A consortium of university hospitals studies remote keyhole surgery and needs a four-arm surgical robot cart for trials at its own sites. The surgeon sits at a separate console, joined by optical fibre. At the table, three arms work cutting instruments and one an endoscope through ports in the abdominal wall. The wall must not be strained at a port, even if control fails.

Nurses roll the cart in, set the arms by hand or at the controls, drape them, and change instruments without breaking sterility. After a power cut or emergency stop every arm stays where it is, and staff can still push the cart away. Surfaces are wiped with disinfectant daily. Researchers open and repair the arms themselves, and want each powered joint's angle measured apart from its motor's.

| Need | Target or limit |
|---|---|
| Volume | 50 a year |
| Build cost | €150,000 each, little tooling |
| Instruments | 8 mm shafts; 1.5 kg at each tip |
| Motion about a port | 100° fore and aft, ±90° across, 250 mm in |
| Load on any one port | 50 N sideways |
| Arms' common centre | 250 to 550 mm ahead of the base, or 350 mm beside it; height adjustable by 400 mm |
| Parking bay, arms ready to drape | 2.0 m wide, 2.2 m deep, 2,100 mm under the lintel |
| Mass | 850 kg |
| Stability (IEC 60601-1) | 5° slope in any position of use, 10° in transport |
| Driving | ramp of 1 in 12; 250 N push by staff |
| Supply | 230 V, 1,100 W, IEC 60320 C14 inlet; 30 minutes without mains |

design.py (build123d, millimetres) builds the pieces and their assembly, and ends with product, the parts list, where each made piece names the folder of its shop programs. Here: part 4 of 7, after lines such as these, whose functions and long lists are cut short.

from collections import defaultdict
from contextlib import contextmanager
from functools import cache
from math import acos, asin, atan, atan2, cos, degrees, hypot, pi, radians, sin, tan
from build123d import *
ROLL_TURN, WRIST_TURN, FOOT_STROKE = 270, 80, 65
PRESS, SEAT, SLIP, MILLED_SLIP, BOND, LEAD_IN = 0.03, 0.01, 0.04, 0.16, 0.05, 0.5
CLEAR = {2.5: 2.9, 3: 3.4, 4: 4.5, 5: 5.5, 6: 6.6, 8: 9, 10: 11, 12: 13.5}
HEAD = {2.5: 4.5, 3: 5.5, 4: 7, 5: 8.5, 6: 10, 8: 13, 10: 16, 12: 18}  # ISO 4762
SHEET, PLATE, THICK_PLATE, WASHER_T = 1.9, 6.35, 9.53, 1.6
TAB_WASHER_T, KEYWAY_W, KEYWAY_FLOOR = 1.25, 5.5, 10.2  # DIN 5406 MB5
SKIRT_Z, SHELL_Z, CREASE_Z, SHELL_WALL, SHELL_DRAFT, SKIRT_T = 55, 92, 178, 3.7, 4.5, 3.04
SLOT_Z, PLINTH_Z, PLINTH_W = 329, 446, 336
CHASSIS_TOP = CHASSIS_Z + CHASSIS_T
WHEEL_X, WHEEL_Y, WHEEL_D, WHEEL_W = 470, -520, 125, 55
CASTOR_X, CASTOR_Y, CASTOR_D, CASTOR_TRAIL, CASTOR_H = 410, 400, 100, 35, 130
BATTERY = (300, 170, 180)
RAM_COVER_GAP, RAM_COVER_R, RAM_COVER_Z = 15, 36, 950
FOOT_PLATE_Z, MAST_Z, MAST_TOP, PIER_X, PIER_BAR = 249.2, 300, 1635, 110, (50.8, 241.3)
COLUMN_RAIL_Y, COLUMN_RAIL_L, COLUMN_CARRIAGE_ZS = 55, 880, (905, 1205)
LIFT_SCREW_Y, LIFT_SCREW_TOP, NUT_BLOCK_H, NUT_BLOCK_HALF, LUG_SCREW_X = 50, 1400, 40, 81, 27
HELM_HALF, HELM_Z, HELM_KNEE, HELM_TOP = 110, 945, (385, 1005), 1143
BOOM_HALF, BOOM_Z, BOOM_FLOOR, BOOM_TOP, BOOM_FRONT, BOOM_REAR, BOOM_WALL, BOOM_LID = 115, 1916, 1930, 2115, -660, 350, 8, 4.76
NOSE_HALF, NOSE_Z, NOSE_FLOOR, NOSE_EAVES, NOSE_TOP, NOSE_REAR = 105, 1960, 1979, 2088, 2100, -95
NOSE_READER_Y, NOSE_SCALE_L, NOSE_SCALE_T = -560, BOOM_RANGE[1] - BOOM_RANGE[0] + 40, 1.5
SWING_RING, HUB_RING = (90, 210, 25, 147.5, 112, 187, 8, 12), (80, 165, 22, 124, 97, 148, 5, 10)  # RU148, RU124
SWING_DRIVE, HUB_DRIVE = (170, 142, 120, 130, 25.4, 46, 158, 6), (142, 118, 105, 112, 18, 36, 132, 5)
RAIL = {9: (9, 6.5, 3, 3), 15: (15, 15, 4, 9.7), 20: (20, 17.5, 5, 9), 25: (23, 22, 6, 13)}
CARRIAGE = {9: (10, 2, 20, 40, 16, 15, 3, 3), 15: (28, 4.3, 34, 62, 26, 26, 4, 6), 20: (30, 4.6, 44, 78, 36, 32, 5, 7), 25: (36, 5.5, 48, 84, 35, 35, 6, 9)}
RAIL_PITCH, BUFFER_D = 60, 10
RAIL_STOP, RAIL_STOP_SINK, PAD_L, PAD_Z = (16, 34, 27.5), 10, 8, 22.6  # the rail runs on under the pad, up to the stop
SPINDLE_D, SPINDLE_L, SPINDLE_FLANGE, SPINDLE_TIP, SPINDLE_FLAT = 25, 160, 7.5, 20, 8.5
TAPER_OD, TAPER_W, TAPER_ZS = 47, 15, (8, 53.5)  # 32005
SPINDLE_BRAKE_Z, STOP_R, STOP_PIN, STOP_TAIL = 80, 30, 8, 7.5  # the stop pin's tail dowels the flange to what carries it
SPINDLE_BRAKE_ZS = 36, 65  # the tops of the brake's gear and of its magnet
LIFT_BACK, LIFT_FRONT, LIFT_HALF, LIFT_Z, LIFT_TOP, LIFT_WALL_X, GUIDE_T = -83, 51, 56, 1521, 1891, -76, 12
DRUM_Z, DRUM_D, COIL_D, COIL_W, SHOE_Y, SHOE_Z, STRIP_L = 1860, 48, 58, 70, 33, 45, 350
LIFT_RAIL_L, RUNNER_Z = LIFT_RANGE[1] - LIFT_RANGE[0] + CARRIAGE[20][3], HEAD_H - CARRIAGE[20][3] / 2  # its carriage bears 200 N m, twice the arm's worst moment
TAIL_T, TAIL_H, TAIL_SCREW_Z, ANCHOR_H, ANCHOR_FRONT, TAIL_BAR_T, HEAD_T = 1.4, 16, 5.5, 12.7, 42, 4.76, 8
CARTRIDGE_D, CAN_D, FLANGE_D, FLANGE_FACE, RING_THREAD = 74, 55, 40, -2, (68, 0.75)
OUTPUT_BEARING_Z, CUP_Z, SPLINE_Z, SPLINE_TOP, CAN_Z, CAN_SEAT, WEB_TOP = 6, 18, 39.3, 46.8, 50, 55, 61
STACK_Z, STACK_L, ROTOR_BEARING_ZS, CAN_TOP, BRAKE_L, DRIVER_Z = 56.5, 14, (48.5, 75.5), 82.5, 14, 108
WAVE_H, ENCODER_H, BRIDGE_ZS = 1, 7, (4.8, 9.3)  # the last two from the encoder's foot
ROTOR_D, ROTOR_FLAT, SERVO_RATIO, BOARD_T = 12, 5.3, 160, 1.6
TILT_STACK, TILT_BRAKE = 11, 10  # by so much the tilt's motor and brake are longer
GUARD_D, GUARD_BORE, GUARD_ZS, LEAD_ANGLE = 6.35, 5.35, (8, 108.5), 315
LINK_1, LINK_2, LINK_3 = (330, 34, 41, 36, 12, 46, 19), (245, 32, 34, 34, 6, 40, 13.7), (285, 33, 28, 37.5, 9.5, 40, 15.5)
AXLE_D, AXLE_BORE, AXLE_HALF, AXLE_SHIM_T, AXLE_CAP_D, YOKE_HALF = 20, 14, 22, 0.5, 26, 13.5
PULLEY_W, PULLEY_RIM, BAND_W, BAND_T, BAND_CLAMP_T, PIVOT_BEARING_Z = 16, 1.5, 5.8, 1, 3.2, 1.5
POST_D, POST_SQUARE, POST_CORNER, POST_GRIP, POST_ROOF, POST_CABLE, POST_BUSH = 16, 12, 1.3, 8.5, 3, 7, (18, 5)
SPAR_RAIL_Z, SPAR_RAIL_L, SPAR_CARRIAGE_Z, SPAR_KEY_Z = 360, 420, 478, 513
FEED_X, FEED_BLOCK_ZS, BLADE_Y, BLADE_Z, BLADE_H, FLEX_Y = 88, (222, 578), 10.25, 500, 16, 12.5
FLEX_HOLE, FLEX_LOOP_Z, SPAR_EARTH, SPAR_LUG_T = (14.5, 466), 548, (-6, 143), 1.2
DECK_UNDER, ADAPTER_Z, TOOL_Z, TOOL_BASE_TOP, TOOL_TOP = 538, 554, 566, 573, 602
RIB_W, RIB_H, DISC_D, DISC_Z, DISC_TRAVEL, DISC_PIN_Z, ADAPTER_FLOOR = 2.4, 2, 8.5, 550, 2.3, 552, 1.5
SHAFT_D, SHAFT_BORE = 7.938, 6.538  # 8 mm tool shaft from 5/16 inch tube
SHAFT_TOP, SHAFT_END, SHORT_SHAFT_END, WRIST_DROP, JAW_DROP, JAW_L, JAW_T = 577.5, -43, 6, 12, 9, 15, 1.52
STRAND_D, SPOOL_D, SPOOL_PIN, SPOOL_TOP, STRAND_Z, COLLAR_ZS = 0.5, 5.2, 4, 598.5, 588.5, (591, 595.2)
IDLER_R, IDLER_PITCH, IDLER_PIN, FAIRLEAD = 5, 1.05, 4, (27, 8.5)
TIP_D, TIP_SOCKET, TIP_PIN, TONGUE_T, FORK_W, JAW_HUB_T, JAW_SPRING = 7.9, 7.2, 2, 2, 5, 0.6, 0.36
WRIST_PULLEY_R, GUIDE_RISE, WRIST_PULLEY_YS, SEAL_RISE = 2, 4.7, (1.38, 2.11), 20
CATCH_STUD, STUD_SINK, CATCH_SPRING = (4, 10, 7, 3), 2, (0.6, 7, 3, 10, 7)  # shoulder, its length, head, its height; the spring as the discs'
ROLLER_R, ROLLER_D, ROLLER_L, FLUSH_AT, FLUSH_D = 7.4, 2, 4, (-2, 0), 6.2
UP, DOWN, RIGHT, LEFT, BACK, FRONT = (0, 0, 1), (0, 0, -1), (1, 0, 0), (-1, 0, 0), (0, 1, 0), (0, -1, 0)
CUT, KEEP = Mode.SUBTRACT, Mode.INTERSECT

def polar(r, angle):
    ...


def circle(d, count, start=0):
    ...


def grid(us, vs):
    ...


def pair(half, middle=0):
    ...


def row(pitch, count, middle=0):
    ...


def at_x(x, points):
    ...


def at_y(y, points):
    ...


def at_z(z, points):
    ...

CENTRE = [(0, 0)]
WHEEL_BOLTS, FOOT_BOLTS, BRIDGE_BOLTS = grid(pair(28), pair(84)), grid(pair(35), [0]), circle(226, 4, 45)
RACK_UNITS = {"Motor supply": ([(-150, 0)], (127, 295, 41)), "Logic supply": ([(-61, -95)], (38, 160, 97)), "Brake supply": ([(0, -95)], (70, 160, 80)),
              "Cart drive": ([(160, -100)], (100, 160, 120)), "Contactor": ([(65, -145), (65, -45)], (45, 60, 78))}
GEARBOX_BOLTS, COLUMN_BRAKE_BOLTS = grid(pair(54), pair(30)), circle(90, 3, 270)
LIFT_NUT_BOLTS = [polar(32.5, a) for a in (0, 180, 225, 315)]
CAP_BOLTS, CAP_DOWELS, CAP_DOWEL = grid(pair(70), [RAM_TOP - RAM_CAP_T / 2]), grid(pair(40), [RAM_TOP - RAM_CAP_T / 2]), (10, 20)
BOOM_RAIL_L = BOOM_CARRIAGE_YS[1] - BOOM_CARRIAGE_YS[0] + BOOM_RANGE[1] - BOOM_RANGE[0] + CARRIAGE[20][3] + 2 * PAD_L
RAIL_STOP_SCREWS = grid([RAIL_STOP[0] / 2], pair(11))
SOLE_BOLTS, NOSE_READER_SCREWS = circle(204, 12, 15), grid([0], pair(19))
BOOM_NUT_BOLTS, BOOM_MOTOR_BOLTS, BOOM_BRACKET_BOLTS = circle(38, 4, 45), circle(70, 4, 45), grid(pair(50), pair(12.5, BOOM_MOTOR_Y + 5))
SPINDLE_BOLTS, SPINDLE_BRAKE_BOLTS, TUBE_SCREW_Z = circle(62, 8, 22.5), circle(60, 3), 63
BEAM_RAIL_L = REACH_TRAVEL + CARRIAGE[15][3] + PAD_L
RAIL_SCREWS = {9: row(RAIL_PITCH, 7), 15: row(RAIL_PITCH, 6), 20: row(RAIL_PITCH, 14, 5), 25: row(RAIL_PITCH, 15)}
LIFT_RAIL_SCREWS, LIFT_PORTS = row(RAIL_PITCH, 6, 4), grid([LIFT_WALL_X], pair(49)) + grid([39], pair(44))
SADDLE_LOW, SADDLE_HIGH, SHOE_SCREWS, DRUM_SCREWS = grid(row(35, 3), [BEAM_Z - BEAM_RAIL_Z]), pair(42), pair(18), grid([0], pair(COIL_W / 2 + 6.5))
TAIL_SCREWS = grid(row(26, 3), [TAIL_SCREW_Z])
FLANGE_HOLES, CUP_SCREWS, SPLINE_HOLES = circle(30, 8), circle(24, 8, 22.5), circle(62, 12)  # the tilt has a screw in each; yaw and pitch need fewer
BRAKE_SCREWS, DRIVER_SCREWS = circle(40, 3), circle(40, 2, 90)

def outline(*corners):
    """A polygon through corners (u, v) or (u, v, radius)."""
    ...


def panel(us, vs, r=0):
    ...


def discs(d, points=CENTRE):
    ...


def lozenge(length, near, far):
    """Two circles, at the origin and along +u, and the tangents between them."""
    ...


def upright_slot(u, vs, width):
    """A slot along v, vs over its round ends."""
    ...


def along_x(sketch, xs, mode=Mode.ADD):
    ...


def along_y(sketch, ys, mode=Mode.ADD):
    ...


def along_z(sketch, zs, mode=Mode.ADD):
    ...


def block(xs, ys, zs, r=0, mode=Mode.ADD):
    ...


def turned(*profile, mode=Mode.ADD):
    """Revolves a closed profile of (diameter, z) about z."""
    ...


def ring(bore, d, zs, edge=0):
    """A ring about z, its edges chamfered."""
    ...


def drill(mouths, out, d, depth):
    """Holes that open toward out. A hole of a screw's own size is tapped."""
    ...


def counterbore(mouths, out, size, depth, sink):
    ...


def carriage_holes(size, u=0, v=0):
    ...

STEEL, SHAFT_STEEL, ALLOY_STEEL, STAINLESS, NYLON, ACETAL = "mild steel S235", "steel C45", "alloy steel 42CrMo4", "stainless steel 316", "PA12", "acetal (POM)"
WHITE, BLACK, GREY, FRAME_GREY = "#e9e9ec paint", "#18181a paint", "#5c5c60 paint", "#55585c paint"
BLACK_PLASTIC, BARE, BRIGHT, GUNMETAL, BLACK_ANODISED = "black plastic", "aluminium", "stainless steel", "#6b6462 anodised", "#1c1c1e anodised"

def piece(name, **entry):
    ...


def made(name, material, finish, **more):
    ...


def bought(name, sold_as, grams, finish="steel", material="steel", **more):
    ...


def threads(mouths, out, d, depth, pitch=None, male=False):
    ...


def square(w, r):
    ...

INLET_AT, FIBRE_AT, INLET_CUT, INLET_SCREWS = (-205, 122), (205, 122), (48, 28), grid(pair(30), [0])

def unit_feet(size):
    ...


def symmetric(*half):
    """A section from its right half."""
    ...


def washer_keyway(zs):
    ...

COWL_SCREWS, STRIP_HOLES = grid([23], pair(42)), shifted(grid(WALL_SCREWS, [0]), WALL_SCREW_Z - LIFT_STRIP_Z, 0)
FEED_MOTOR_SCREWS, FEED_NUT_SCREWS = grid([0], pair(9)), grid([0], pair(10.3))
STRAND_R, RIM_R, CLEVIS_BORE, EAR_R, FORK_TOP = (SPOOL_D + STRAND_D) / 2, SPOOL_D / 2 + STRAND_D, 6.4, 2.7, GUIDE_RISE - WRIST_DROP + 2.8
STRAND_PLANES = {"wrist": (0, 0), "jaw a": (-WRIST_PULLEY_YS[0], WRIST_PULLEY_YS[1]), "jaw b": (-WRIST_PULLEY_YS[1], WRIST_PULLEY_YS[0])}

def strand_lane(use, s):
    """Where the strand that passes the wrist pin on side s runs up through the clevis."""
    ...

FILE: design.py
@made("Clevis", STAINLESS, BRIGHT)
def make_clevis():
    """From the shaft's end; it carries the wrist pin and over it the guide pin, each with four pulleys."""
    end, spigot = -WRIST_DROP - EAR_R, TIP_SOCKET - BOND
    with BuildPart() as clevis:
        turned((CLEVIS_BORE, 2), (spigot, 2), (spigot, 0), (TIP_D, 0), (TIP_D, end), (0, end), (0, FORK_TOP - 0.3 * CLEVIS_BORE), (CLEVIS_BORE, FORK_TOP))
        along_y(symmetric((EAR_R, end, EAR_R - 0.1), (EAR_R, FORK_TOP - 1.5, 1.3), (5, FORK_TOP + 1.5), (5, 3)), pair(5), KEEP)
        block(pair(5), pair(FORK_W / 2), (end, FORK_TOP), mode=CUT)
        drill(at_y(5, grid([0], (-WRIST_DROP, GUIDE_RISE - WRIST_DROP))), BACK, TIP_PIN, 10)
    return clevis.part


@made("Wrist link", STAINLESS, BRIGHT)
def make_wrist_link():
    """From the wrist pin; the jaws' pin crosses it. The two cheeks of its tongue are the flanges of the wrist's drum."""
    end, gap = -JAW_DROP - RIM_R, JAW_T + JAW_HUB_T + 0.04 + JAW_SPRING / 2
    with BuildPart() as link:
        ring(0, TIP_D, (end, -4))
        along_x(upright_slot(0, (end, 0), 2 * RIM_R), pair(5), KEEP)
        block(pair(gap), pair(5), (end, -4), mode=CUT)
        along_y(symmetric((RIM_R, RIM_R + 0.2 - JAW_DROP), (RIM_R, RIM_R, RIM_R - 0.05)), pair(TONGUE_T / 2))
        along_x(upright_slot(0, (-3.8, 5), 0.82), pair(5), CUT)
        drill(at_y(2, CENTRE), BACK, TIP_PIN + 0.05, 4)
        drill(at_x(5, [(0, -JAW_DROP)]), RIGHT, TIP_PIN, 10)
    return link.part


def strand_drum():
    """The notch on +v takes the sleeve that is crimped on the strand's middle."""
    return discs(SPOOL_D) - upright_slot(0, (1.8, 5), 1.3)


@made("Wrist drum", STAINLESS, BRIGHT)
def make_wrist_drum():
    with BuildPart() as part:
        along_z(strand_drum(), pair(0.38))
        drill(at_z(1, CENTRE), UP, TIP_PIN + 0.2, 2)
    return part.part


JAW_BEVEL, JAW_EDGE_X = 50, 0.3


@made("Scissor blade", "stainless steel 420", BRIGHT)
def make_scissor_blade():
    """Lies on its shearing face, with its edge toward -x; its strand runs round the hub, between the blade and the link's ear."""
    with BuildPart() as blade:
        along_z(discs(2 * RIM_R), (0, JAW_T))
        along_z(strand_drum(), (JAW_T, JAW_T + JAW_HUB_T))
        along_z(outline((-JAW_EDGE_X, 0), (2.5, 0), (2.5, 6), (1.4, JAW_L), (-JAW_EDGE_X, JAW_L)), (0, JAW_T))
        along_y(outline((-JAW_EDGE_X, 0), (-JAW_EDGE_X + 2 / tan(radians(JAW_BEVEL)), 2), (-JAW_EDGE_X, 2)), (4, JAW_L), CUT)
        drill(at_z(0, CENTRE), DOWN, TIP_PIN + 0.1, JAW_T + JAW_HUB_T)
    return blade.part


# ======== Standard parts
CAP, BUTTON, FLUSH, TAPPING = "ISO4762", "ISO7380", "ISO10642", "TAPPING"
SCREW_NAMES = {CAP: "Cap screw", BUTTON: "Button screw", FLUSH: "Flush screw", TAPPING: "Tapping screw"}


@cache
def make_screw(kind, d, length):
    head = {CAP: [(d, 0), (HEAD.get(d), 0), (HEAD.get(d), d)], BUTTON: [(d, 0), (1.9 * d, 0), (1.85 * d, 0.18 * d), (0.95 * d, 0.55 * d)],
            FLUSH: [(d, -0.62 * d), (2.24 * d, 0)], TAPPING: [(d, 0), (5.5, 0), (5.5, 1.4), (3.6, 2.4)]}[kind]
    top = head[-1][1]
    with BuildPart() as screw:
        turned((0, -length), (d, -length), *head, (0, top))
        with BuildSketch(Plane.XY.offset(top)):
            RegularPolygon((0.45 if kind == CAP else 0.37) * d, 6)
        extrude(amount=-0.4 * d, mode=CUT)
    return screw.part


def plain(bore, d, zs, edge=0):
    with BuildPart() as part:
        ring(bore, d, zs, edge)
    return part.part


def race(bearing, outer, edge=0.4):
    """One ring of a bearing (bore, outside, width, where the rings meet)."""
    bore, od, width, middle = bearing[:4]
    with BuildPart() as part:
        if outer:
            turned((middle + 0.1, 0), (od - 2 * edge, 0), (od, edge), (od, width - edge), (od - 2 * edge, width), (middle + 0.1, width))
        else:
            turned((middle, 0), (bore + 2 * edge, 0), (bore, edge), (bore, width - edge), (bore + 2 * edge, width), (middle, width))
    return part.part


B6801, B686, B608, B16004, ENCODER_BEARING = (12, 21, 5, 14.9), (6, 13, 5, 8.2), (8, 22, 7, 12.5), (AXLE_D, 42, 8, 28.4), (8, 12, 3.5, 9.3)
OUTPUT_BEARING, PIVOT_BEARING, TAPER_BEARING = (40, 65, 10, 52), (30, 55, 10, 42), (SPINDLE_D, TAPER_OD, TAPER_W, 39)
OUTPUT_RING, PIVOT_RING = "preloaded crossed roller bearing 40 x 65 x 10, greased, static 10.6 kN", "preloaded crossed roller bearing 30 x 55 x 10, greased, static 8.4 kN"
TAPER_RING, STAINLESS_608 = "greased taper roller bearing 25 x 47 x 15, static 32 kN", "sealed stainless ball bearing 8 x 22 x 7, autoclavable, static 1.35 kN"
SPAR_RING, ENCODER_RING = "greased deep groove ball bearing 16004, 20 x 42 x 8, static 4.45 kN", "shielded ball bearing MR128, 8 x 12 x 3.5"


@piece("Bearing 6801 inner", bought="BEARING 6801")
def make_bearing_6801_inner():
    return race(B6801, False, 0.3)


@piece("Bearing 6801 outer", bought="BEARING 6801")
def make_bearing_6801_outer():
    return race(B6801, True, 0.3)


@piece("Bearing 686 inner", bought="BEARING 686")
def make_bearing_686_inner():
    return race(B686, False, 0.3)


@piece("Bearing 686 outer", bought="BEARING 686")
def make_bearing_686_outer():
    return race(B686, True, 0.3)


@bought("Bearing 608 inner", STAINLESS_608, 3.5, BRIGHT, "stainless steel 420")
def make_bearing_608_inner():
    return race(B608, False, 0.3)


@bought("Bearing 608 outer", STAINLESS_608, 8.5, BRIGHT, "stainless steel 420")
def make_bearing_608_outer():
    return race(B608, True, 0.3)


@bought("Spar bearing inner", SPAR_RING, 16)
def make_spar_bearing_inner():
    return race(B16004, False, 0.3)


@bought("Spar bearing outer", SPAR_RING, 33)
def make_spar_bearing_outer():
    return race(B16004, True, 0.3)


@bought("Axle shim", "shim ring DIN 988 20 x 28 x 0.5", 1.2)
def make_axle_shim():
    """Picked so that the spar's bearings keep 0.02 of end play."""
    return plain(AXLE_D + 0.1, 28, (0, AXLE_SHIM_T))


@bought("Encoder bearing inner", ENCODER_RING, 0.3)
def make_encoder_bearing_inner():
    return race(ENCODER_BEARING, False, 0.1)


@bought("Encoder bearing outer", ENCODER_RING, 0.7)
def make_encoder_bearing_outer():
    return race(ENCODER_BEARING, True, 0.1)


@bought("Wave washer", "wave spring washer for bearing 6801, 20.6 x 17.8 x 0.25, 1.8 high when free, 25 N at 1", 0.17, material="spring steel", flexible=True)
def make_wave_washer():
    t = 0.25
    wave = lambda d: Edge.make_spline([(*polar(d / 2, a), (WAVE_H - t) / 2 * (1 + cos(radians(3 * a)))) for a in range(0, 360, 10)], periodic=True)
    with BuildPart() as washer:
        extrude(Face.make_surface_from_curves(wave(17.8), wave(20.6)), t, dir=UP)
    return washer.part


@bought("Catch stud", "stainless shoulder screw 4 x 10, M3", 2.1, BRIGHT, "stainless steel 303", threads=threads([(0, 0, -1.5)], UP, 3, 5.5, male=True))
def make_catch_stud():
    d, length, head, high = CATCH_STUD
    top = length + high
    with BuildPart() as stud:
        turned((0, -7), (3, -7), (3, -1.5), (2.2, -1.5), (2.2, 0), (d, 0), (d, length), (head, length), (head, top - 0.3), (head - 0.6, top), (0, top))
        with BuildSketch(Plane.XY.offset(top)):
            RegularPolygon(1, 6, major_radius=False)
        extrude(amount=-1.5, mode=CUT)
    return stud.part


@bought("Spar lug", "earth ring terminal M3 with toothed lock washer", 0.6, "brass", "brass")
def make_spar_lug():
    with BuildPart() as lug:
        along_z(lozenge(10, 3, 1.5), (0, SPAR_LUG_T))
        drill(at_z(SPAR_LUG_T, CENTRE), UP, 3.2, SPAR_LUG_T)
    return lug.part


@bought("Output bearing inner", OUTPUT_RING, 67)
def make_output_bearing_inner():
    return race(OUTPUT_BEARING, False)


@bought("Output bearing outer", OUTPUT_RING, 93)
def make_output_bearing_outer():
    return race(OUTPUT_BEARING, True)


@bought("Pivot bearing inner", PIVOT_RING, 49)
def make_pivot_bearing_inner():
    return race(PIVOT_BEARING, False)


@bought("Pivot bearing outer", PIVOT_RING, 71)
def make_pivot_bearing_outer():
    return race(PIVOT_BEARING, True)


@bought("Taper bearing inner", TAPER_RING, 70)
def make_taper_bearing_inner():
    return race(TAPER_BEARING, False)


@bought("Taper bearing outer", TAPER_RING, 45)
def make_taper_bearing_outer():
    return race(TAPER_BEARING, True)


@piece("Stop pin", bought="ISO2338 8x20")
def make_stop_pin():
    return plain(0, STOP_PIN, (0, 20))


@bought("Cap dowel", "hardened dowel pin with pulling thread 10 m6 x 20, ISO 8735", 10)
def make_cap_dowel():
    with BuildPart() as dowel:
        ring(0, CAP_DOWEL[0], (0, CAP_DOWEL[1]))
        drill(at_z(0, CENTRE), DOWN, 6, 10)
    return dowel.part


@piece("Pulley dowel", bought="ISO2338 4x26")
def make_pulley_dowel():
    return plain(0, 4, (0, 26))


@piece("Hub dowel", bought="ISO2338 4x10")
def make_hub_dowel():
    return plain(0, 4, (0, 10))


@bought("Idler pin", "hardened stainless dowel pin 4 x 50, ISO 8734 C1", 4.9, BRIGHT, "stainless steel 420")
def make_idler_pin():
    return plain(0, IDLER_PIN, (0, 50))


@bought("Fairlead pin", "hardened stainless headed dowel pin 4 m6 x 12", 1.4, BRIGHT, "stainless steel 420")
def make_fairlead_pin():
    with BuildPart() as pin:
        turned((0, -1), (6, -1), (6, 0), (IDLER_PIN, 0), (IDLER_PIN, 11.5), (IDLER_PIN - 1, 12), (0, 12))
    return pin.part


@piece("Disc pin", bought="ISO2338 1.5x8")
def make_disc_pin():
    return plain(0, 1.5, (0, 8))


@bought("Stop roller", "stainless needle roller 2 x 4", 0.1, BRIGHT, "stainless steel 420")
def make_stop_roller():
    return plain(0, ROLLER_D, (0, ROLLER_L))


@piece("Wrist pin", bought="ISO2338 2x8")
def make_wrist_pin():
    return plain(0, 2, (0, 8))


@piece("Jaw pin", bought="ISO2338 2x8")
def make_jaw_pin():
    return plain(0, 2, (0, 8))


@piece("Band washer", bought="ISO7089 M6")
def make_band_washer():
    return plain(6.4, 12, (0, WASHER_T))


@bought("Earth lug", "earth ring terminal M6 with toothed lock washer", 3, "brass", "brass")
def make_earth_lug():
    with BuildPart() as lug:
        along_z(lozenge(16, 6, 3), (0, WASHER_T))
        drill(at_z(WASHER_T, CENTRE), UP, 6.4, WASHER_T)
    return lug.part


@piece("Earth nut", bought="ISO4032 M6")
def make_earth_nut():
    with BuildPart() as nut:
        with BuildSketch():
            RegularPolygon(5, 6, major_radius=False)
        extrude(amount=5.2)
        turned((6, 0), (9.8, 0), (12, 0.65), (12, 4.55), (9.8, 5.2), (6, 5.2), mode=KEEP)
    return nut.part


@piece("Grub screw", bought="ISO4026 M3x3")
def make_grub_screw():
    with BuildPart() as screw:
        turned((0, -3), (2, -3), (3, -2.5), (3, 0), (0, 0))
        with BuildSketch():
            RegularPolygon(0.87, 6)
        extrude(amount=-1.5, mode=CUT)
    return screw.part


@bought("Lock nut", "bearing lock nut KM5, M25 x 1.5", 28, threads=threads([(0, 0, 7)], UP, SPINDLE_D, 7, 1.5))
def make_lock_nut():
    with BuildPart() as nut:
        turned((SPINDLE_D, 0), (32, 0), (38, 2), (38, 7), (SPINDLE_D, 7))
        with PolarLocations(19, 4):
            Box(4, 5, 20, mode=CUT)
    return nut.part


@bought("Tab washer", "tab washer MB5, DIN 5406", 6)
def make_tab_washer():
    """Its inner tab lies in the shaft's keyway, and one outer tab is bent up into a slot of the nut."""
    t = TAB_WASHER_T
    with BuildPart() as washer:
        turned((SPINDLE_D + 0.1, 0), (32, 0), (42, 2.3), (42, 2.3 + t), (32, t), (SPINDLE_D + 0.1, t))
        with PolarLocations(21, 13, 180 / 13):
            Box(8, 4.5, 10, mode=CUT)
        block((17.2, 22), pair(3.5), (0, 5), mode=CUT)
        block((17.1, 17.1 + t), pair(2.4), (0.6, 5.5))
        block((KEYWAY_FLOOR + 0.3, 13), pair(2.5), (0, t))
    return washer.part


@bought("Post bush", "wrapped composite bush 16 x 18 x 5", 2)
def make_post_bush():
    return plain(POST_D + 0.05, POST_BUSH[0] + 0.04, (0, POST_BUSH[1]), 0.2)


@bought("Spool collar", "stainless spacer ring 8 x 11 x 2", 0.7, BRIGHT, STAINLESS)
def make_spool_collar():
    return plain(8.1, 11, (0, 2))


@bought("Blade spring", "curved spring washer 2.2 x 4.5 x 0.3, 0.7 high, DIN 137 A", 0.03, BRIGHT, "stainless spring steel 301", flexible=True)
def make_blade_spring():
    """Drawn flat, as it sits"""
    return plain(2.2, 4.5, pair(JAW_SPRING / 2 + 0.04))


@bought("Cannula seal", "trocar lip seal for 8 mm tools, 14 x 4", 0.4, "grey rubber", "silicone")
def make_cannula_seal():
    with BuildPart() as seal:
        turned((7.4, -4), (8.6, -4), (11.4, -1.4), (11.4, -4), (14.4, -4), (14.4, 0), (11, 0), (7.4, -3.2))
    return seal.part


@bought("Duckbill valve", "trocar duckbill valve for 8 mm tools, 14 x 14", 0.5, "grey rubber", "silicone")
def make_duckbill_valve():
    """Its two lips shut when the tool is out; it is drawn round, as the shaft spreads it"""
    with BuildPart() as valve:
        turned((10, 1.5), (14.4, 1.5), (14.4, 0), (11.4, 0), (9.2, -12.5), (SHAFT_D, -12.5))
    return valve.part


@bought("Shaft seal", "silicone seal plug 6.7 x 4, pierced for six strands", 0.15, "grey rubber", "silicone")
def make_shaft_seal():
    with BuildPart() as seal:
        ring(0, SHAFT_BORE + 0.16, (0, 4))
        drill(at_z(4, [strand_lane(use, s) for use in STRAND_PLANES for s in (-1, 1)]), UP, STRAND_D, 4)
    return seal.part


@bought("Flush port", "stainless female Luer insert, ISO 80369-7, with 1 mm flush tube", 1, BRIGHT, STAINLESS)
def make_flush_port():
    with BuildPart() as port:
        turned((1, -10), (5.4, -10), (FLUSH_D - BOND, -9.5), (FLUSH_D - BOND, 0), (4.3, 0), (3.85, -7.5), (1, -7.5))
    return port.part


def cable_pulley(bore, r, width):
    """r: to the strand's middle."""
    d, root, half = 2 * r + 0.6, 2 * r - STRAND_D, width / 2
    with BuildPart() as pulley:
        turned((bore, -half), (d, -half), (d, 0.07 - half), (root, -0.26), (root, 0.26), (d, half - 0.07), (d, half), (bore, half))
    return pulley.part


@bought("Idler pulley", "miniature stainless wire rope pulley 10.6 x 1, bore 4, dry-film coated", 0.5, BRIGHT, "stainless steel 420")
def make_idler_pulley():
    return cable_pulley(IDLER_PIN + BOND, IDLER_R, IDLER_PITCH - 0.05)


@bought("Wrist pulley", "miniature stainless wire rope pulley 4.6 x 0.7, bore 2, dry-film coated", 0.05, BRIGHT, "stainless steel 420")
def make_wrist_pulley():
    return cable_pulley(TIP_PIN + BOND, WRIST_PULLEY_R, 0.7)


@bought("Lip seal", "shaft seal 40 x 47 x 4", 3, "black rubber", "rubber NBR")
def make_lip_seal():
    with BuildPart() as seal:
        turned((42, 0), (47, 0), (47, 4), (45, 4), (45, 1), (43, 1), (41, 3.5), (FLANGE_D, 3))
    return seal.part


@bought("Buffer", "rubber buffer 10 x 24 with M4 stud", 4, "black rubber", "rubber NR", threads=threads([(0, 0, 0)], UP, 4, 7, male=True))
def make_buffer():
    with BuildPart() as part:
        turned((0, -7), (4, -7), (4, 0), (BUFFER_D, 0), (BUFFER_D, 24), (0, 24))
    return part.part


@bought("Stop pad", "polyurethane buffer 10 x 8, 90 Shore A, with M4 stud", 2, "black rubber", "TPU", threads=threads([(0, 0, 0)], UP, 4, 7, male=True))
def make_stop_pad():
    with BuildPart() as part:
        turned((0, -7), (4, -7), (4, 0), (BUFFER_D, 0), (BUFFER_D, PAD_L), (0, PAD_L))
    return part.part


def standoff(size, flats, length, stud, depth):
    with BuildPart() as part:
        with BuildSketch():
            RegularPolygon(flats / 2, 6, major_radius=False)
        extrude(amount=length)
        along_z(discs(size), (-stud, 0))
        drill(at_z(length, CENTRE), UP, size, depth)
    return part.part


def standoff_threads(size, flats, length, stud, depth):
    return threads([(0, 0, 0)], UP, size, stud, male=True) + threads([(0, 0, length)], UP, size, depth)


BOARD_POST, HUB_POST = (3, 5.5, 8, 6, 6), (3, 5.5, 25, 6, 6)
COVER_POST, LID_POST = (4, 7, RAM_COVER_GAP, 6, 8), (6, 13, PLINTH_Z - SHELL_WALL - MAST_Z, 10, 14)
LINK_POST = (2.5, 4, LINK_2[3] - PIVOT_BEARING_Z - PIVOT_BEARING[2] - SHEET, 8, 9)


@bought("Board standoff", "hexagon standoff M3 x 8, male and female", 1.5, "brass", "brass", threads=standoff_threads(*BOARD_POST))
def make_board_standoff():
    return standoff(*BOARD_POST)


@bought("Hub standoff", "hexagon standoff M3 x 25, male and female", 5, "brass", "brass", threads=standoff_threads(*HUB_POST))
def make_hub_standoff():
    return standoff(*HUB_POST)


@bought("Cover standoff", "hexagon standoff M4 x 15, male and female", 4.5, threads=standoff_threads(*COVER_POST))
def make_cover_standoff():
    return standoff(*COVER_POST)


@bought("Lid standoff", "hexagon standoff M6, male and female, cut to length", 160, threads=standoff_threads(*LID_POST))
def make_lid_standoff():
    return standoff(*LID_POST)


@bought("Link standoff", "steel hexagon standoff M2.5, male and female, cut to length", 2.2, threads=standoff_threads(*LINK_POST))
def make_link_standoff():
    return standoff(*LINK_POST)


@bought("Wing screw", "wing screw M4 x 25, plastic wing", 5, BLACK_PLASTIC, threads=threads([(0, 0, 0)], UP, 4, 25, male=True))
def make_wing_screw():
    with BuildPart() as screw:
        turned((0, -25), (4, -25), (4, 0), (10, 0), (10, 7), (0, 7))
        along_z(lozenge(22, 5, 4), (7, 12))
    return screw.part


# ======== Guides and screws
RAIL_9, RAIL_15 = "profile rail and carriage miniature 9, long, 2.55 kN, cut to length", "profile rail and carriage 15, standard, 11.4 kN, cut to length"
RAIL_20, RAIL_25 = "profile rail and carriage 20, standard, 17.8 kN, cut to length", "profile rail and carriage 25, standard, 26.5 kN, cut to length"


def rail_section(size, play=0):
    w, h = RAIL[size][0] / 2 + play, RAIL[size][1]
    return symmetric((w, 0), (w, 0.45 * h), (w - 0.09 * size, 0.62 * h), (w, 0.8 * h), (w, h + play))


def rail(size, length, from_below=None):
    h, screw, seat = RAIL[size][1:]
    with BuildPart() as part:
        along_x(rail_section(size), pair(length / 2))
        if from_below:
            drill(at_z(0, grid(from_below, [0])), DOWN, 6, 10)
        else:
            counterbore(at_z(h, grid(row(20, length // 20) if size == 9 else RAIL_SCREWS[size], [0])), UP, screw, h, h - seat)
    return part.part


def carriage(size):
    h, gap, w, length, _, _, screw, depth = CARRIAGE[size]
    with BuildPart() as part:
        block(pair(length / 2), pair(w / 2), (gap, h))
        along_x(rail_section(size, 0.04), pair(length), CUT)
        drill(at_z(h, carriage_holes(size)), UP, screw, depth)
    return part.part


def carriage_threads(size):
    return threads(at_z(CARRIAGE[size][0], carriage_holes(size)), UP, *CARRIAGE[size][6:])


@made("Rail stop", STEEL, "blackened steel")
def make_rail_stop():
    """Stands at a rail's end. The carriage presses its pad, and is still wholly on the rail if that is crushed flat."""
    length, w, h = RAIL_STOP
    with BuildPart() as part:
        block((0, length), pair(w / 2), (0, h))
        counterbore(at_z(h, RAIL_STOP_SCREWS), UP, 5, h, RAIL_STOP_SINK)
        drill(at_x(0, [(0, PAD_Z)]), LEFT, 4, 10)
    return part.part


@bought("Column rail", RAIL_25, 2820)
def make_column_rail():
    return rail(25, COLUMN_RAIL_L)


@bought("Column carriage", RAIL_25, 420, threads=carriage_threads(25))
def make_column_carriage():
    return carriage(25)


@bought("Boom rail", RAIL_20, 1870)
def make_boom_rail():
    return rail(20, BOOM_RAIL_L)


@bought("Boom carriage", RAIL_20, 300, threads=carriage_threads(20))
def make_boom_carriage():
    return carriage(20)


@bought("Beam rail", RAIL_15, 460)
def make_beam_rail():
    return rail(15, BEAM_RAIL_L)


@bought("Lift rail", RAIL_20, 840, threads=threads(at_z(0, grid(LIFT_RAIL_SCREWS, [0])), DOWN, 6, 10))
def make_lift_rail():
    return rail(20, LIFT_RAIL_L, LIFT_RAIL_SCREWS)


@bought("Lift carriage", RAIL_20, 300, threads=carriage_threads(20))
def make_lift_carriage():
    return carriage(20)


@bought("Arm carriage", RAIL_15, 180, threads=carriage_threads(15))
def make_arm_carriage():
    return carriage(15)


@bought("Spar rail", RAIL_9, 144)
def make_spar_rail():
    return rail(9, SPAR_RAIL_L)


@bought("Spar carriage", RAIL_9, 26, threads=carriage_threads(9))
def make_spar_carriage():
    return carriage(9)


LINEAR_BRAKE = "linear brake 300 N, magnet shoe released at 48 V 8 W, armature strip with absolute scale"
SHOE_TOP = CARRIAGE[15][0]


@bought("Brake strip", LINEAR_BRAKE, 98, threads=threads(at_z(0, STRIP_HOLES), DOWN, 2.5, 2))
def make_brake_strip():
    with BuildPart() as strip:
        block(pair(STRIP_L / 2), pair(9), (0, 2))
        drill(at_z(0, STRIP_HOLES), DOWN, 2.5, 2)
    return strip.part


@bought("Brake shoe", LINEAR_BRAKE, 170, "blackened steel", threads=threads(at_z(SHOE_TOP, grid(SHOE_SCREWS, [0])), UP, 4, 6))
def make_brake_shoe():
    with BuildPart() as shoe:
        block(pair(25), pair(10), (2, SHOE_TOP))
        drill(at_z(SHOE_TOP, grid(SHOE_SCREWS, [0])), UP, 4, 6)
    return shoe.part


LIFT_SCREW, BOOM_SCREW, FEED_SCREW = "ball screw and nut 32 x 10, thread 1100 long, 47.1 kN", "ball screw and nut 16 x 5, thread 520 long, 13.5 kN", "ball screw and nut 8 x 2, thread 345 long, 1.3 kN"
LIFT_LOCK_Z = FOOT_PLATE_Z + 11


@bought("Lift screw", LIFT_SCREW, 6800, threads=threads([(0, 0, LIFT_LOCK_Z + 1)], UP, SPINDLE_D, 10, 1.5, male=True))
def make_lift_screw():
    with BuildPart() as screw:
        turned((0, 205), (19, 205), (19, FOOT_PLATE_Z + 2), (SPINDLE_D, FOOT_PLATE_Z + 2), (SPINDLE_D, LIFT_LOCK_Z + 1), (SPINDLE_D + SEAT, LIFT_LOCK_Z + 2),
               (SPINDLE_D + SEAT, MAST_Z), (32, MAST_Z), (32, LIFT_SCREW_TOP), (0, LIFT_SCREW_TOP))
        block((8, 10), pair(10), (205, FOOT_PLATE_Z), mode=CUT)
        washer_keyway((FOOT_PLATE_Z - 2, LIFT_LOCK_Z + 4))
    return screw.part


@bought("Lift nut", LIFT_SCREW, 935)
def make_lift_nut():
    with BuildPart() as nut:
        turned((32.1, -12), (80, -12), (80, 0), (50, 0), (50, 78), (32.1, 78))
        block(pair(50), pair(31), (-12, 78), mode=KEEP)
        drill(at_z(0, LIFT_NUT_BOLTS), UP, CLEAR[8], 12)
    return nut.part


@bought("Boom screw", BOOM_SCREW, 780)
def make_boom_screw():
    with BuildPart() as screw:
        turned((0, -5), (10 - BOND, -5), (10 - BOND, 20), (16, 20), (16, 540), (0, 540))
        block((3.98, 6), pair(6), (-5, 20), mode=CUT)
    return screw.part


@bought("Boom nut", BOOM_SCREW, 190)
def make_boom_nut():
    with BuildPart() as nut:
        turned((16.1, -10), (28, -10), (28, 0), (48, 0), (48, 10), (28, 10), (28, 40), (16.1, 40))
        drill(at_z(10, BOOM_NUT_BOLTS), UP, CLEAR[5], 10)
    return nut.part

@bought("Feed screw", FEED_SCREW, 130)
def make_feed_screw():
    low, high = FEED_BLOCK_ZS
    with BuildPart() as screw:
        turned((0, low - 3), (6 - BOND, low - 3), (6 - BOND, low + 11), (8, low + 11), (8, high), (6 + SEAT / 2, high), (6 + SEAT / 2, high + 7), (0, high + 7))
        block((2.28, 4), pair(4), (low - 3, low + 11), mode=CUT)
    return screw.part


@bought("Feed nut", FEED_SCREW, 19, threads=threads(at_z(0, FEED_NUT_SCREWS), UP, 3, 4))
def make_feed_nut():
    with BuildPart() as nut:
        turned((8.1, -4), (27, -4), (27, 0), (14, 0), (14, 12), (8.1, 12))
        block(pair(9), pair(14), (-4, 12), mode=KEEP)
        drill(at_z(0, FEED_NUT_SCREWS), UP, 3, 4)
    return nut.part


# ======== Slewing rings, actuators, motors and brakes
SWING_BEARING, HUB_BEARING = "bolted crossed roller bearing 90 x 210 x 25, through holes, static 76.8 kN", "bolted crossed roller bearing 80 x 165 x 22, through holes, static 50.9 kN"
SWING_ACTUATOR = "hollow servo actuator 40, strain wave 100 to 1, 265 N m, 48 V 200 W, floating output, brake, absolute encoders on motor and output, two cam switches, driver with safe torque off"
HUB_ACTUATOR = "hollow servo actuator 32, strain wave 100 to 1, 137 N m, 48 V 120 W, floating output, brake, absolute encoders on motor and output, driver"


def slew_race(bearing, outer):
    width, size, count = bearing[2], bearing[6], bearing[7]
    with BuildPart() as part:
        add(race(bearing, outer))
        if outer:
            counterbore(at_z(width, circle(bearing[5], count)), UP, size, width, size + 0.5)
        else:
            drill(at_z(width, circle(bearing[4], count, 180 / count)), UP, CLEAR[size], width)
    return part.part


@bought("Swing ring outer", SWING_BEARING, 3041)
def make_swing_ring_outer():
    return slew_race(SWING_RING, True)


@bought("Swing ring inner", SWING_BEARING, 1859)
def make_swing_ring_inner():
    return slew_race(SWING_RING, False)


@bought("Hub ring outer", HUB_BEARING, 1479)
def make_hub_ring_outer():
    return slew_race(HUB_RING, True)


@bought("Hub ring inner", HUB_BEARING, 1121)
def make_hub_ring_inner():
    return slew_race(HUB_RING, False)


def actuator_case(drive):
    flange, body, length, _, _, bore, bolts, size = drive
    with BuildPart() as case:
        turned((bore + 8.1, 0), (flange, 0), (flange, -10), (body, -10), (body, -length), (bore + 8.1, -length))
        drill(at_z(0, circle(bolts, 4, 22.5)), UP, CLEAR[size], 10)
    return case.part


def output_holes(drive, bearing):
    return at_z(drive[4], circle(bearing[4], bearing[7], 180 / bearing[7])), UP, bearing[6], 16


def actuator_output(drive, bearing):
    _, _, length, d, top, bore = drive[:6]
    with BuildPart() as output:
        turned((bore, -length), (bore + 8, -length), (bore + 8, 0.2), (d, 0.2), (d, top), (bore, top))
        drill(*output_holes(drive, bearing))
    return output.part


@bought("Swing actuator", SWING_ACTUATOR, 6500, BLACK)
def make_swing_actuator():
    return actuator_case(SWING_DRIVE)


@bought("Swing output", SWING_ACTUATOR, 2600, threads=threads(*output_holes(SWING_DRIVE, SWING_RING)))
def make_swing_output():
    return actuator_output(SWING_DRIVE, SWING_RING)


@bought("Hub actuator", HUB_ACTUATOR, 3900, BLACK)
def make_hub_actuator():
    return actuator_case(HUB_DRIVE)


@bought("Hub output", HUB_ACTUATOR, 1700, threads=threads(*output_holes(HUB_DRIVE, HUB_RING)))
def make_hub_output():
    return actuator_output(HUB_DRIVE, HUB_RING)


def flatted_bore(d, flat, zs):
    along_z(discs(d) - panel((flat, d), pair(d)), zs, CUT)


LIFT_MOTOR, COLUMN_BRAKE = "servo gear motor 48 V 750 W, angle gearbox 10 to 1, 22 N m, brake, absolute encoder", "spring-applied brake 8 N m, 24 V 25 W, bore 19, flange, with absolute multiturn encoder"


@bought("Lift motor", LIFT_MOTOR, 7100, BLACK)
def make_lift_motor():
    with BuildPart() as motor:
        block(pair(62), pair(45), (-10, 0))
        block(pair(45), pair(45), (-95, -10), 6)
        along_y(panel(pair(40), (-95, -15), 8), (45, 260))
        drill(at_z(0, CENTRE), UP, 35.1, 50)
        drill(at_z(0, GEARBOX_BOLTS), UP, CLEAR[6], 10)
    return motor.part


def screw_hub():
    with BuildPart() as hub:
        along_z(discs(35), (-44, 0))
        flatted_bore(19 + BOND, 8.02, (-44, 0))
    return hub.part


@bought("Lift motor hub", LIFT_MOTOR, 240)
def make_lift_motor_hub():
    return screw_hub()


@bought("Column brake", COLUMN_BRAKE, 1850, "zinc steel")
def make_column_brake():
    with BuildPart() as brake:
        ring(35.1, 103, (-50, 0))
        drill(at_z(0, COLUMN_BRAKE_BOLTS), UP, CLEAR[5], 50)
        along_z(discs(70), (-58, -50))  # the encoder reads the hub's end, and so the column's height apart from the motor
    return brake.part


@bought("Column brake hub", COLUMN_BRAKE, 144)
def make_column_brake_hub():
    return screw_hub()


BOOM_MOTOR = "servo motor 60 mm, 48 V 200 W, 0.64 N m, thrust bearings, hollow shaft, brake, absolute encoder, driver with safe torque off and scale input"
FEED_MOTOR = "brushless servo motor 22 mm, 48 V 40 W, 0.03 N m, thrust bearings, hollow shaft, brake, encoder, driver with switch input"


@bought("Boom motor", BOOM_MOTOR, 1300, BLACK)
def make_boom_motor():
    with BuildPart() as motor:
        along_z(square(62, 4), (-8, 0))
        turned((0, -105), (58, -105), (58, -8), (50, -8), (50, 3), (0, 3))
        drill(at_z(3, CENTRE), UP, 20.1, 80)
        drill(at_z(0, BOOM_MOTOR_BOLTS), UP, CLEAR[5], 8)
    return motor.part


@bought("Boom motor shaft", BOOM_MOTOR, 220)
def make_boom_motor_shaft():
    with BuildPart() as shaft:
        along_z(discs(20), (-76.9, 20))
        flatted_bore(10, 4, (-5, 20))
    return shaft.part


@bought("Home switch", "inductive safety proximity switch M12 x 1, two channels, 4 mm on all metals, 24 V 0.1 A", 25, "nickel", "brass", threads=threads([(0, 0, 0)], UP, 12, 18, 1, male=True))
def make_home_switch():
    """Made only while the nose is drawn right in; its lock nut bears on the motor's bracket."""
    with BuildPart() as switch:
        with BuildSketch():
            RegularPolygon(8.5, 6, major_radius=False)
        extrude(amount=4)
        along_z(discs(12), (-18, 22))
    return switch.part


NOSE_SCALE = "absolute magnetic scale, steel-covered tape 10 x 1.5 cut to length, with reader, 5 V"


@bought("Nose scale", NOSE_SCALE, 50, BRIGHT)
def make_nose_scale():
    with BuildPart() as tape:
        block(pair(5), pair(NOSE_SCALE_L / 2), (0, NOSE_SCALE_T))
    return tape.part


@bought("Nose reader", NOSE_SCALE, 35, BLACK, "aluminium")
def make_nose_reader():
    """Stands on the boom's floor, 1 below the scale."""
    with BuildPart() as reader:
        block(pair(8), pair(24), (0, 4))
        block(pair(8), pair(13), (0, NOSE_Z - BOOM_FLOOR - 1))
        drill(at_z(4, NOSE_READER_SCREWS), UP, CLEAR[3], 4)
    return reader.part


@bought("Feed motor", FEED_MOTOR, 120, BLACK, threads=threads(at_z(0, FEED_MOTOR_SCREWS), UP, 2.5, 7))
def make_feed_motor():
    with BuildPart() as motor:
        turned((0, -72), (22, -72), (22, 0), (13 - SLIP, 0), (13 - SLIP, 3), (10.1, 3), (10.1, -50), (0, -50))
        drill(at_z(0, FEED_MOTOR_SCREWS), UP, 2.5, 7)
    return motor.part


@bought("Feed motor shaft", FEED_MOTOR, 30)
def make_feed_motor_shaft():
    with BuildPart() as shaft:
        along_z(discs(10), (-49.9, 11))
        flatted_bore(6, 2.3, (-3, 11))
    return shaft.part


TOOL_MOTOR = "brushless gear motor 16 mm, 24 V 8 W, planetary 103 to 1, 0.5 N m, cross-drilled shaft, encoder, driver"


@bought("Tool motor", TOOL_MOTOR, 58, threads=threads([(0, 0, 6)], UP, 10, 6, 1, male=True))
def make_tool_motor():
    with BuildPart() as motor:
        turned((0, -65), (16, -65), (16, 0), (10, 0), (10, 6), (3.1, 6), (3.1, -10), (0, -10))
    return motor.part


@bought("Tool motor shaft", TOOL_MOTOR, 1.1)
def make_tool_motor_shaft():
    with BuildPart() as shaft:
        along_z(discs(3), (-9.9, 17.5))
        drill(at_x(2, [(0, DISC_PIN_Z - DECK_UNDER)]), RIGHT, 1.53, 4)
    return shaft.part


# It holds at any angle, without play. A push of 160 N on the arm slips it without power, under its gear's peak of 127 N m; released, 5 N turn it.
FRICTION_BRAKE = "geared friction brake 100 N m: spring-applied two-disc brake 2 N m behind a hollow strain wave gear 50 to 1, 48 V 15 W, bore 20, with absolute encoder"


@bought("Friction brake", FRICTION_BRAKE, 920, "zinc steel")
def make_friction_brake():
    gear, top = SPINDLE_BRAKE_ZS
    with BuildPart() as brake:
        turned((34.1, 0), (72, 0), (72, gear), (50, gear), (50, top), (21, top), (21, gear + 0.5), (34.1, gear + 0.5))
        counterbore(at_z(gear, SPINDLE_BRAKE_BOLTS), UP, 5, gear, 5)
    return brake.part


@bought("Friction brake hub", FRICTION_BRAKE, 150)
def make_friction_brake_hub():
    zs = (2, SPINDLE_BRAKE_ZS[0])
    with BuildPart() as hub:
        along_z(discs(34), zs)
        flatted_bore(SPINDLE_TIP + BOND, SPINDLE_FLAT + 0.02, zs)
    return hub.part


REDUCER = "strain wave reducer, high-torque cup set 20, 160 to 1, 52 N m at 2000 rpm, 64 N m under 1000 rpm, 120 N m peak, hub reversed, bore 12"
FRAMELESS = "frameless servo motor kit 50 x 14, potted, 48 V 2 A, 0.42 N m"
LONG_FRAMELESS, TWIN_BRAKE = "frameless servo motor kit 50 x 25, potted, 48 V 2 A, 0.7 N m", "spring-applied two-disc brake 1.2 N m, 24 V 11 W, bore 12"
SLIM_BRAKE, ENCODER = "slim spring-applied brake 0.6 N m, 24 V 7 W, bore 12", "dual absolute ring encoder 19 bit for motor and joint, 5 V, bores 12 and 6.4"


@bought("Circular spline", REDUCER, 130, "grey steel", "cast iron")
def make_circular_spline():
    with BuildPart() as spline:
        ring(50.9, 70, (SPLINE_Z, SPLINE_TOP), 0.5)
        drill(at_z(SPLINE_TOP, SPLINE_HOLES), UP, 3.5, 8)
    return spline.part


@bought("Flexspline", REDUCER, 56)
def make_flexspline():
    z = CUP_Z
    with BuildPart() as cup:
        turned((16.6, z), (32, z), (32, z + 1), (50.4, z + 1), (50.4, SPLINE_TOP), (48.6, SPLINE_TOP), (48.6, z + 1.7), (32, z + 1.7), (32, z + 4), (16, z + 4), (16, z + 0.3))
        drill(at_z(z + 4, CUP_SCREWS), UP, CLEAR[5], 4)
    return cup.part


@bought("Wave generator", REDUCER, 84)
def make_wave_generator():
    with BuildPart() as plug:
        turned((0, 35), (21, 35), (21, SPLINE_Z), (48.4, SPLINE_Z), (48.4, SPLINE_TOP - 0.3), (0, SPLINE_TOP - 0.3))
        flatted_bore(ROTOR_D, ROTOR_FLAT, (35, SPLINE_TOP))
    return plug.part


def stator_stack(length):
    with BuildPart() as stator:
        turned((36, -4), (46.8, -4), (46.8, 0), (50, 0), (50, length - 0.3), (49.4, length), (46.8, length), (46.8, length + 4), (36, length + 4), (35, length), (35, 0))
    return stator.part


@bought("Stator", FRAMELESS, 114, "copper")
def make_stator():
    return stator_stack(STACK_L)


@bought("Tilt stator", LONG_FRAMELESS, 185, "copper")
def make_tilt_stator():
    return stator_stack(STACK_L + TILT_STACK)


@bought("Tilt rotor", LONG_FRAMELESS, 87, "nickel")
def make_tilt_rotor():
    return plain(26, 33.8, (0, STACK_L + TILT_STACK), 0.3)


@bought("Rotor", FRAMELESS, 49, "nickel")
def make_rotor():
    return plain(26, 33.8, (0, STACK_L), 0.3)


def brake_body(length):
    with BuildPart() as brake:
        ring(19.1, 48, (0, length))
        drill(at_z(length, BRAKE_SCREWS), UP, CLEAR[3], length)
    return brake.part


def brake_hub(length):
    with BuildPart() as hub:
        along_z(discs(19), (1, length - 4))
        flatted_bore(ROTOR_D, ROTOR_FLAT, (1, length - 4))
    return hub.part


@bought("Slim brake", SLIM_BRAKE, 115, "zinc steel")
def make_slim_brake():
    return brake_body(BRAKE_L)


@bought("Slim brake hub", SLIM_BRAKE, 12)
def make_slim_brake_hub():
    return brake_hub(BRAKE_L)


@bought("Tilt slim brake", TWIN_BRAKE, 200, "zinc steel")
def make_tilt_slim_brake():
    return brake_body(BRAKE_L + TILT_BRAKE)


@bought("Tilt slim brake hub", TWIN_BRAKE, 25)
def make_tilt_slim_brake_hub():
    return brake_hub(BRAKE_L + TILT_BRAKE)


@bought("Encoder reader", ENCODER, 12, BLACK, "aluminium", threads=threads(at_z(ENCODER_H, DRIVER_SCREWS), UP, 2.5, ENCODER_H))
def make_encoder_reader():
    with BuildPart() as reader:
        ring(24.2, 48, (0, 1.5))
        along_z(discs(5, DRIVER_SCREWS), (1.5, ENCODER_H))
        chamfer(reader.edges().group_by(Axis.Z)[-1], 0.7)
        block((-18, -12.2), pair(4), (1.5, 4.2))  # reads both rings
        drill(at_z(1.5, BRAKE_SCREWS), UP, CLEAR[3], 1.5)
        drill(at_z(ENCODER_H, DRIVER_SCREWS), UP, 2.5, ENCODER_H)
    return reader.part


@bought("Encoder ring", ENCODER, 6)
def make_encoder_ring():
    with BuildPart() as part:
        along_z(discs(24), (0.3, 2.1))
        flatted_bore(ROTOR_D, ROTOR_FLAT, (0.3, 2.1))
    return part.part


@bought("Joint encoder ring", ENCODER, 6)
def make_joint_encoder_ring():
    """Its hub runs in the bridge's bearing, and caps the guard tube with a rounded mouth."""
    seat, end = GUARD_D + BOND, GUARD_ZS[1] - CAN_TOP - BRAKE_L
    with BuildPart() as part:
        turned((seat, 2.4), (24, 2.4), (24, 4.2), (ENCODER_BEARING[0] - SEAT, 4.2), (ENCODER_BEARING[0] - SEAT, end + 1.5), (GUARD_BORE, end + 1.5, 1.2), (GUARD_BORE, end), (seat, end))
    return part.part


# The spring's plies are coiled to a radius of 21: each pulls E b t^3 / (26.4 R^2) = 50 N. The motor makes up the rest of the arm's 204 N.
LIFT_DRUM = "drum motor 48 mm, 48 V 30 W, absolute encoder, driver, with laminated constant-force spring 200 N, four plies 70 x 0.35"
DRUM_DROP = LIFT_TOP - DRUM_Z


@bought("Drum hanger", LIFT_DRUM, 620, BLACK, threads=threads(at_z(DRUM_DROP, DRUM_SCREWS), UP, 5, 9))
def make_drum_hanger():
    half = COIL_W / 2 + 2
    with BuildPart() as hanger:
        along_y(discs(DRUM_D - 6), pair(half))
        for y in pair(half + 4.5):
            along_y(outline((-14, DRUM_DROP), (-14, -14, 10), (14, -14, 10), (14, DRUM_DROP)), pair(4.5, y))
        drill(at_z(DRUM_DROP, DRUM_SCREWS), UP, 5, 9)
    return hanger.part


@bought("Spring drum", LIFT_DRUM, 690, BRIGHT)
def make_spring_drum():
    with BuildPart() as part:
        along_y(discs(DRUM_D), pair(COIL_W / 2 + 1.9))
        along_y(discs(COIL_D), pair(COIL_W / 2))
        along_y(discs(DRUM_D - 5.9), pair(COIL_W), CUT)
    return part.part


@bought("Spring tail", LIFT_DRUM, 12, BRIGHT, "stainless spring steel 301")
def make_spring_tail():
    """The pierced end of the four plies."""
    with BuildPart() as tail:
        block((COIL_D / 2 - TAIL_T, COIL_D / 2), pair(COIL_W / 2), (0, TAIL_H))
        drill(at_x(COIL_D / 2, TAIL_SCREWS), RIGHT, CLEAR[4], TAIL_T)
    return tail.part


# ======== Running gear and electrics
# Two wheels push 1600 N, twice what a ramp of 1 in 12 asks; a sill of 10 asks 95 of their 120 N m peak.
WHEEL_DRIVE = "wheel drive 125 x 55, polyurethane, gear motor 48 V 750 W, 25 to 1, 50 N m, spring brake 60 N m with Bowden hand release, 500 kg"
CASTOR = "twin wheel swivel castor 100, tapped M12, 300 kg"
STABILISER = "electric levelling foot, linear actuator 24 V 60 W, 8 kN, stroke 65, self-locking, floor contact switch, Bowden quick release with spring return"


@bought("Wheel drive", WHEEL_DRIVE, 7900, BLACK)
def make_wheel_drive():
    axle = [(0, WHEEL_D / 2)]
    with BuildPart() as drive:
        along_x(outline((-62, 34, 4), (62, 34, 4), (68, CHASSIS_TOP), (68, 140), (-68, 140), (-68, CHASSIS_TOP)), pair(38))
        block(pair(38), pair(95), (CHASSIS_TOP, CHASSIS_TOP + 10))
        along_x(discs(80, [(0, 175)]), (-170, 38))
        along_x(panel(pair(65), (0, WHEEL_D + 3)), pair(WHEEL_W / 2 + 0.2), CUT)
        along_x(discs(25, axle), pair(38))
        drill(at_z(CHASSIS_TOP + 10, WHEEL_BOLTS), UP, CLEAR[8], 10)
    return drive.part


@bought("Drive wheel", WHEEL_DRIVE, 1800, "black rubber")
def make_drive_wheel():
    with BuildPart() as wheel:
        turned((25.1, -WHEEL_W / 2), (WHEEL_D, -WHEEL_W / 2, 5), (WHEEL_D, WHEEL_W / 2, 5), (25.1, WHEEL_W / 2))
    return wheel.part


@bought("Castor head", CASTOR, 400, threads=threads([(0, 0, CASTOR_H)], UP, 12, 18))
def make_castor_head():
    with BuildPart() as head:
        turned((0, CASTOR_H - 24), (30, CASTOR_H - 24), (30, CASTOR_H - 8), (64, CASTOR_H - 8), (64, CASTOR_H), (12, CASTOR_H), (12, CASTOR_H - 18), (0, CASTOR_H - 18))
    return head.part


@bought("Castor fork", CASTOR, 700, BLACK)
def make_castor_fork():
    top, axle = CASTOR_H - 8.1, CASTOR_D / 2
    with BuildPart() as fork:
        along_z(discs(64), (CASTOR_D + 2, top))
        along_x(outline((-28, CASTOR_D + 2), (CASTOR_TRAIL - 20, axle - 16, 8), (CASTOR_TRAIL + 20, axle - 16, 8), (28, CASTOR_D + 2)), pair(8))
        along_x(discs(15.1, [(CASTOR_TRAIL, axle)]), pair(8), CUT)
        drill(at_z(top, CENTRE), UP, 30.1, 16)
    return fork.part


@bought("Castor wheel", CASTOR, 600, "black rubber")
def make_castor_wheel():
    with BuildPart() as wheel:
        turned((0, -27), (CASTOR_D, -27, 5), (CASTOR_D, -8.1, 3), (15, -8.1), (15, 8.1), (CASTOR_D, 8.1, 3), (CASTOR_D, 27, 5), (0, 27))
    return wheel.part


FOOT_PISTON_Z = 175


@bought("Stabiliser", STABILISER, 1900, BLACK)
def make_stabiliser():
    with BuildPart() as case:
        block(pair(46), pair(25), (CHASSIS_TOP, CHASSIS_TOP + 10), 8)
        along_z(discs(48), (CHASSIS_TOP + 10, 215))
        along_z(discs(20.1), (CHASSIS_TOP, FOOT_PISTON_Z), CUT)
        block(pair(12.05), pair(12.05), (FOOT_PISTON_Z - 20 - FOOT_STROKE, FOOT_PISTON_Z), mode=CUT)
        drill(at_z(CHASSIS_TOP + 10, FOOT_BOLTS), UP, CLEAR[8], 10)
    return case.part


@bought("Stabiliser foot", STABILISER, 350, BLACK)
def make_stabiliser_foot():
    with BuildPart() as foot:
        turned((0, SKIRT_Z), (36, SKIRT_Z), (36, SKIRT_Z + 14), (20, SKIRT_Z + 18), (20, FOOT_PISTON_Z), (0, FOOT_PISTON_Z))
        block(pair(12), pair(12), (FOOT_PISTON_Z - 20, FOOT_PISTON_Z))
    return foot.part


@bought("Battery", "LiFePO4 battery 48 V 20 Ah with protection board, thermistor, charger and fuse", 12000, BLACK_PLASTIC, "ABS")
def make_battery():
    x, y, h = BATTERY
    with BuildPart() as battery:
        block(pair(x / 2), pair(y / 2), (0, h), 6)
        along_z(discs(16, grid(pair(120), [-68])), (h, h + 10))
    return battery.part


def rack_unit(name):
    x, y, h = size = RACK_UNITS[name][1]
    with BuildPart() as case:
        block(pair(x / 2), pair(y / 2), (0, h), 2)
        block(pair(15), pair(y / 2 + 15), (0, 2))
        drill(at_z(2, unit_feet(size)), UP, CLEAR[4], 2)
    return case.part


@bought("Motor supply", "enclosed medical power supply 230 V to 48 V 1000 W", 1950, BARE, "aluminium")
def make_motor_supply():
    return rack_unit("Motor supply")


@bought("Logic supply", "enclosed DC power supply 48 V to 24 V 300 W, with input fuse", 720, BARE, "aluminium")
def make_logic_supply():
    return rack_unit("Logic supply")


@bought("Brake supply", "enclosed DC power supply 48 V to 24 V 600 W, with input and output fuse", 1150, BARE, "aluminium")
def make_brake_supply():
    return rack_unit("Brake supply")


@bought("Cart drive", "seven-axis servo drive 48 V 60 A with brake outputs, fused trunk outputs and safe torque off", 1400, BLACK, "aluminium")
def make_cart_drive():
    return rack_unit("Cart drive")


@bought("Contactor", "safety contactor 48 V DC 80 A, coil 24 V 3 W", 380, "grey plastic", "PA6")
def make_contactor():
    return rack_unit("Contactor")


def panel_socket(body, mouth):
    with BuildPart() as socket:
        block(pair(35), pair(17), (0, 3), 4)
        along_z(body, (-28, 0))
        along_z(mouth, (-14, 3), CUT)
        drill(at_z(3, INLET_SCREWS), UP, CLEAR[3], 3)
    return socket.part


@bought("Mains inlet", "IEC 60320 C14 inlet with switch and fuses, 250 V 10 A", 45, BLACK_PLASTIC, "PA6")
def make_mains_inlet():
    return panel_socket(panel(pair(INLET_CUT[0] / 2 - 0.3), pair(INLET_CUT[1] / 2 - 0.3), 2), panel((-20, 4), pair(8), 2))


@bought("Fibre socket", "duplex optical fibre panel socket", 30, BLACK_PLASTIC, "PA6")
def make_fibre_socket():
    return panel_socket(discs(23.6), discs(16))


def panel_part(*profile):
    with BuildPart() as part:
        turned((0, profile[0][1]), *profile, (0, profile[-1][1]))
    return part.part


PANEL_THREAD = threads([(0, 0, 0)], UP, 22, 14, 1, male=True)


@bought("Panel nut", "ring nut M22 x 1", 3, BLACK_PLASTIC, "PA6", threads=threads([(0, 0, 4)], UP, 22, 4, 1))
def make_panel_nut():
    return plain(22, 28, (0, 4))


@bought("Stop button", "emergency stop button 22 mm, two NC contacts, 24 V 3 A", 50, "#c0281e plastic", "PA6", threads=PANEL_THREAD)
def make_stop_button():
    return panel_part((20, -35), (20, -14), (22, -14), (22, 0), (30, 0), (30, 12), (40, 14), (40, 26, 6))


@bought("Power button", "lit push button 22 mm, 24 V 3 A", 30, BRIGHT, threads=PANEL_THREAD)
def make_power_button():
    return panel_part((20, -30), (20, -14), (22, -14), (22, 0), (26, 0), (24, 3))


@bought("Battery isolator", "rotary battery isolator switch 22 mm, 48 V 80 A", 70, "#c0281e plastic", "PA6", threads=PANEL_THREAD)
def make_battery_isolator():
    return panel_part((20, -35), (20, -14), (22, -14), (22, 0), (34, 0), (34, 4), (28, 5), (26, 14, 3))


@bought("Release pull", "twist-lock pull knob 22 mm with three Bowden cables, stroke 20", 90, "#e0b400 plastic", threads=PANEL_THREAD)
def make_release_pull():
    """Without any power it lifts the two feet of its side and opens that wheel's brake, so that the cart can be pushed away."""
    return panel_part((20, -16), (20, -14), (22, -14), (22, 0), (28, 0), (28, 2), (10, 3), (10, 14), (40, 16), (40, 22, 3))


@bought("Joystick", "two-axis Hall thumb joystick 22 mm, 5 V", 35, BLACK_PLASTIC, "PA6", threads=PANEL_THREAD)
def make_joystick():
    return panel_part((20, -20), (20, -14), (22, -14), (22, 0), (28, 0), (24, 5), (8, 9), (8, 16), (18, 18), (18, 23, 2))


@bought("Touch screen", "touch screen 8 inch, 24 V 6 W, 22 mm single-hole mounting", 450, BLACK_PLASTIC, "PC", threads=PANEL_THREAD)
def make_touch_screen():
    with BuildPart() as screen:
        block(pair(HELM_HALF + 5), pair(64), (0, 20), 8)
        turned((0, -20), (20, -20), (20, -14), (22, -14), (22, 0), (0, 0))
    return screen.part
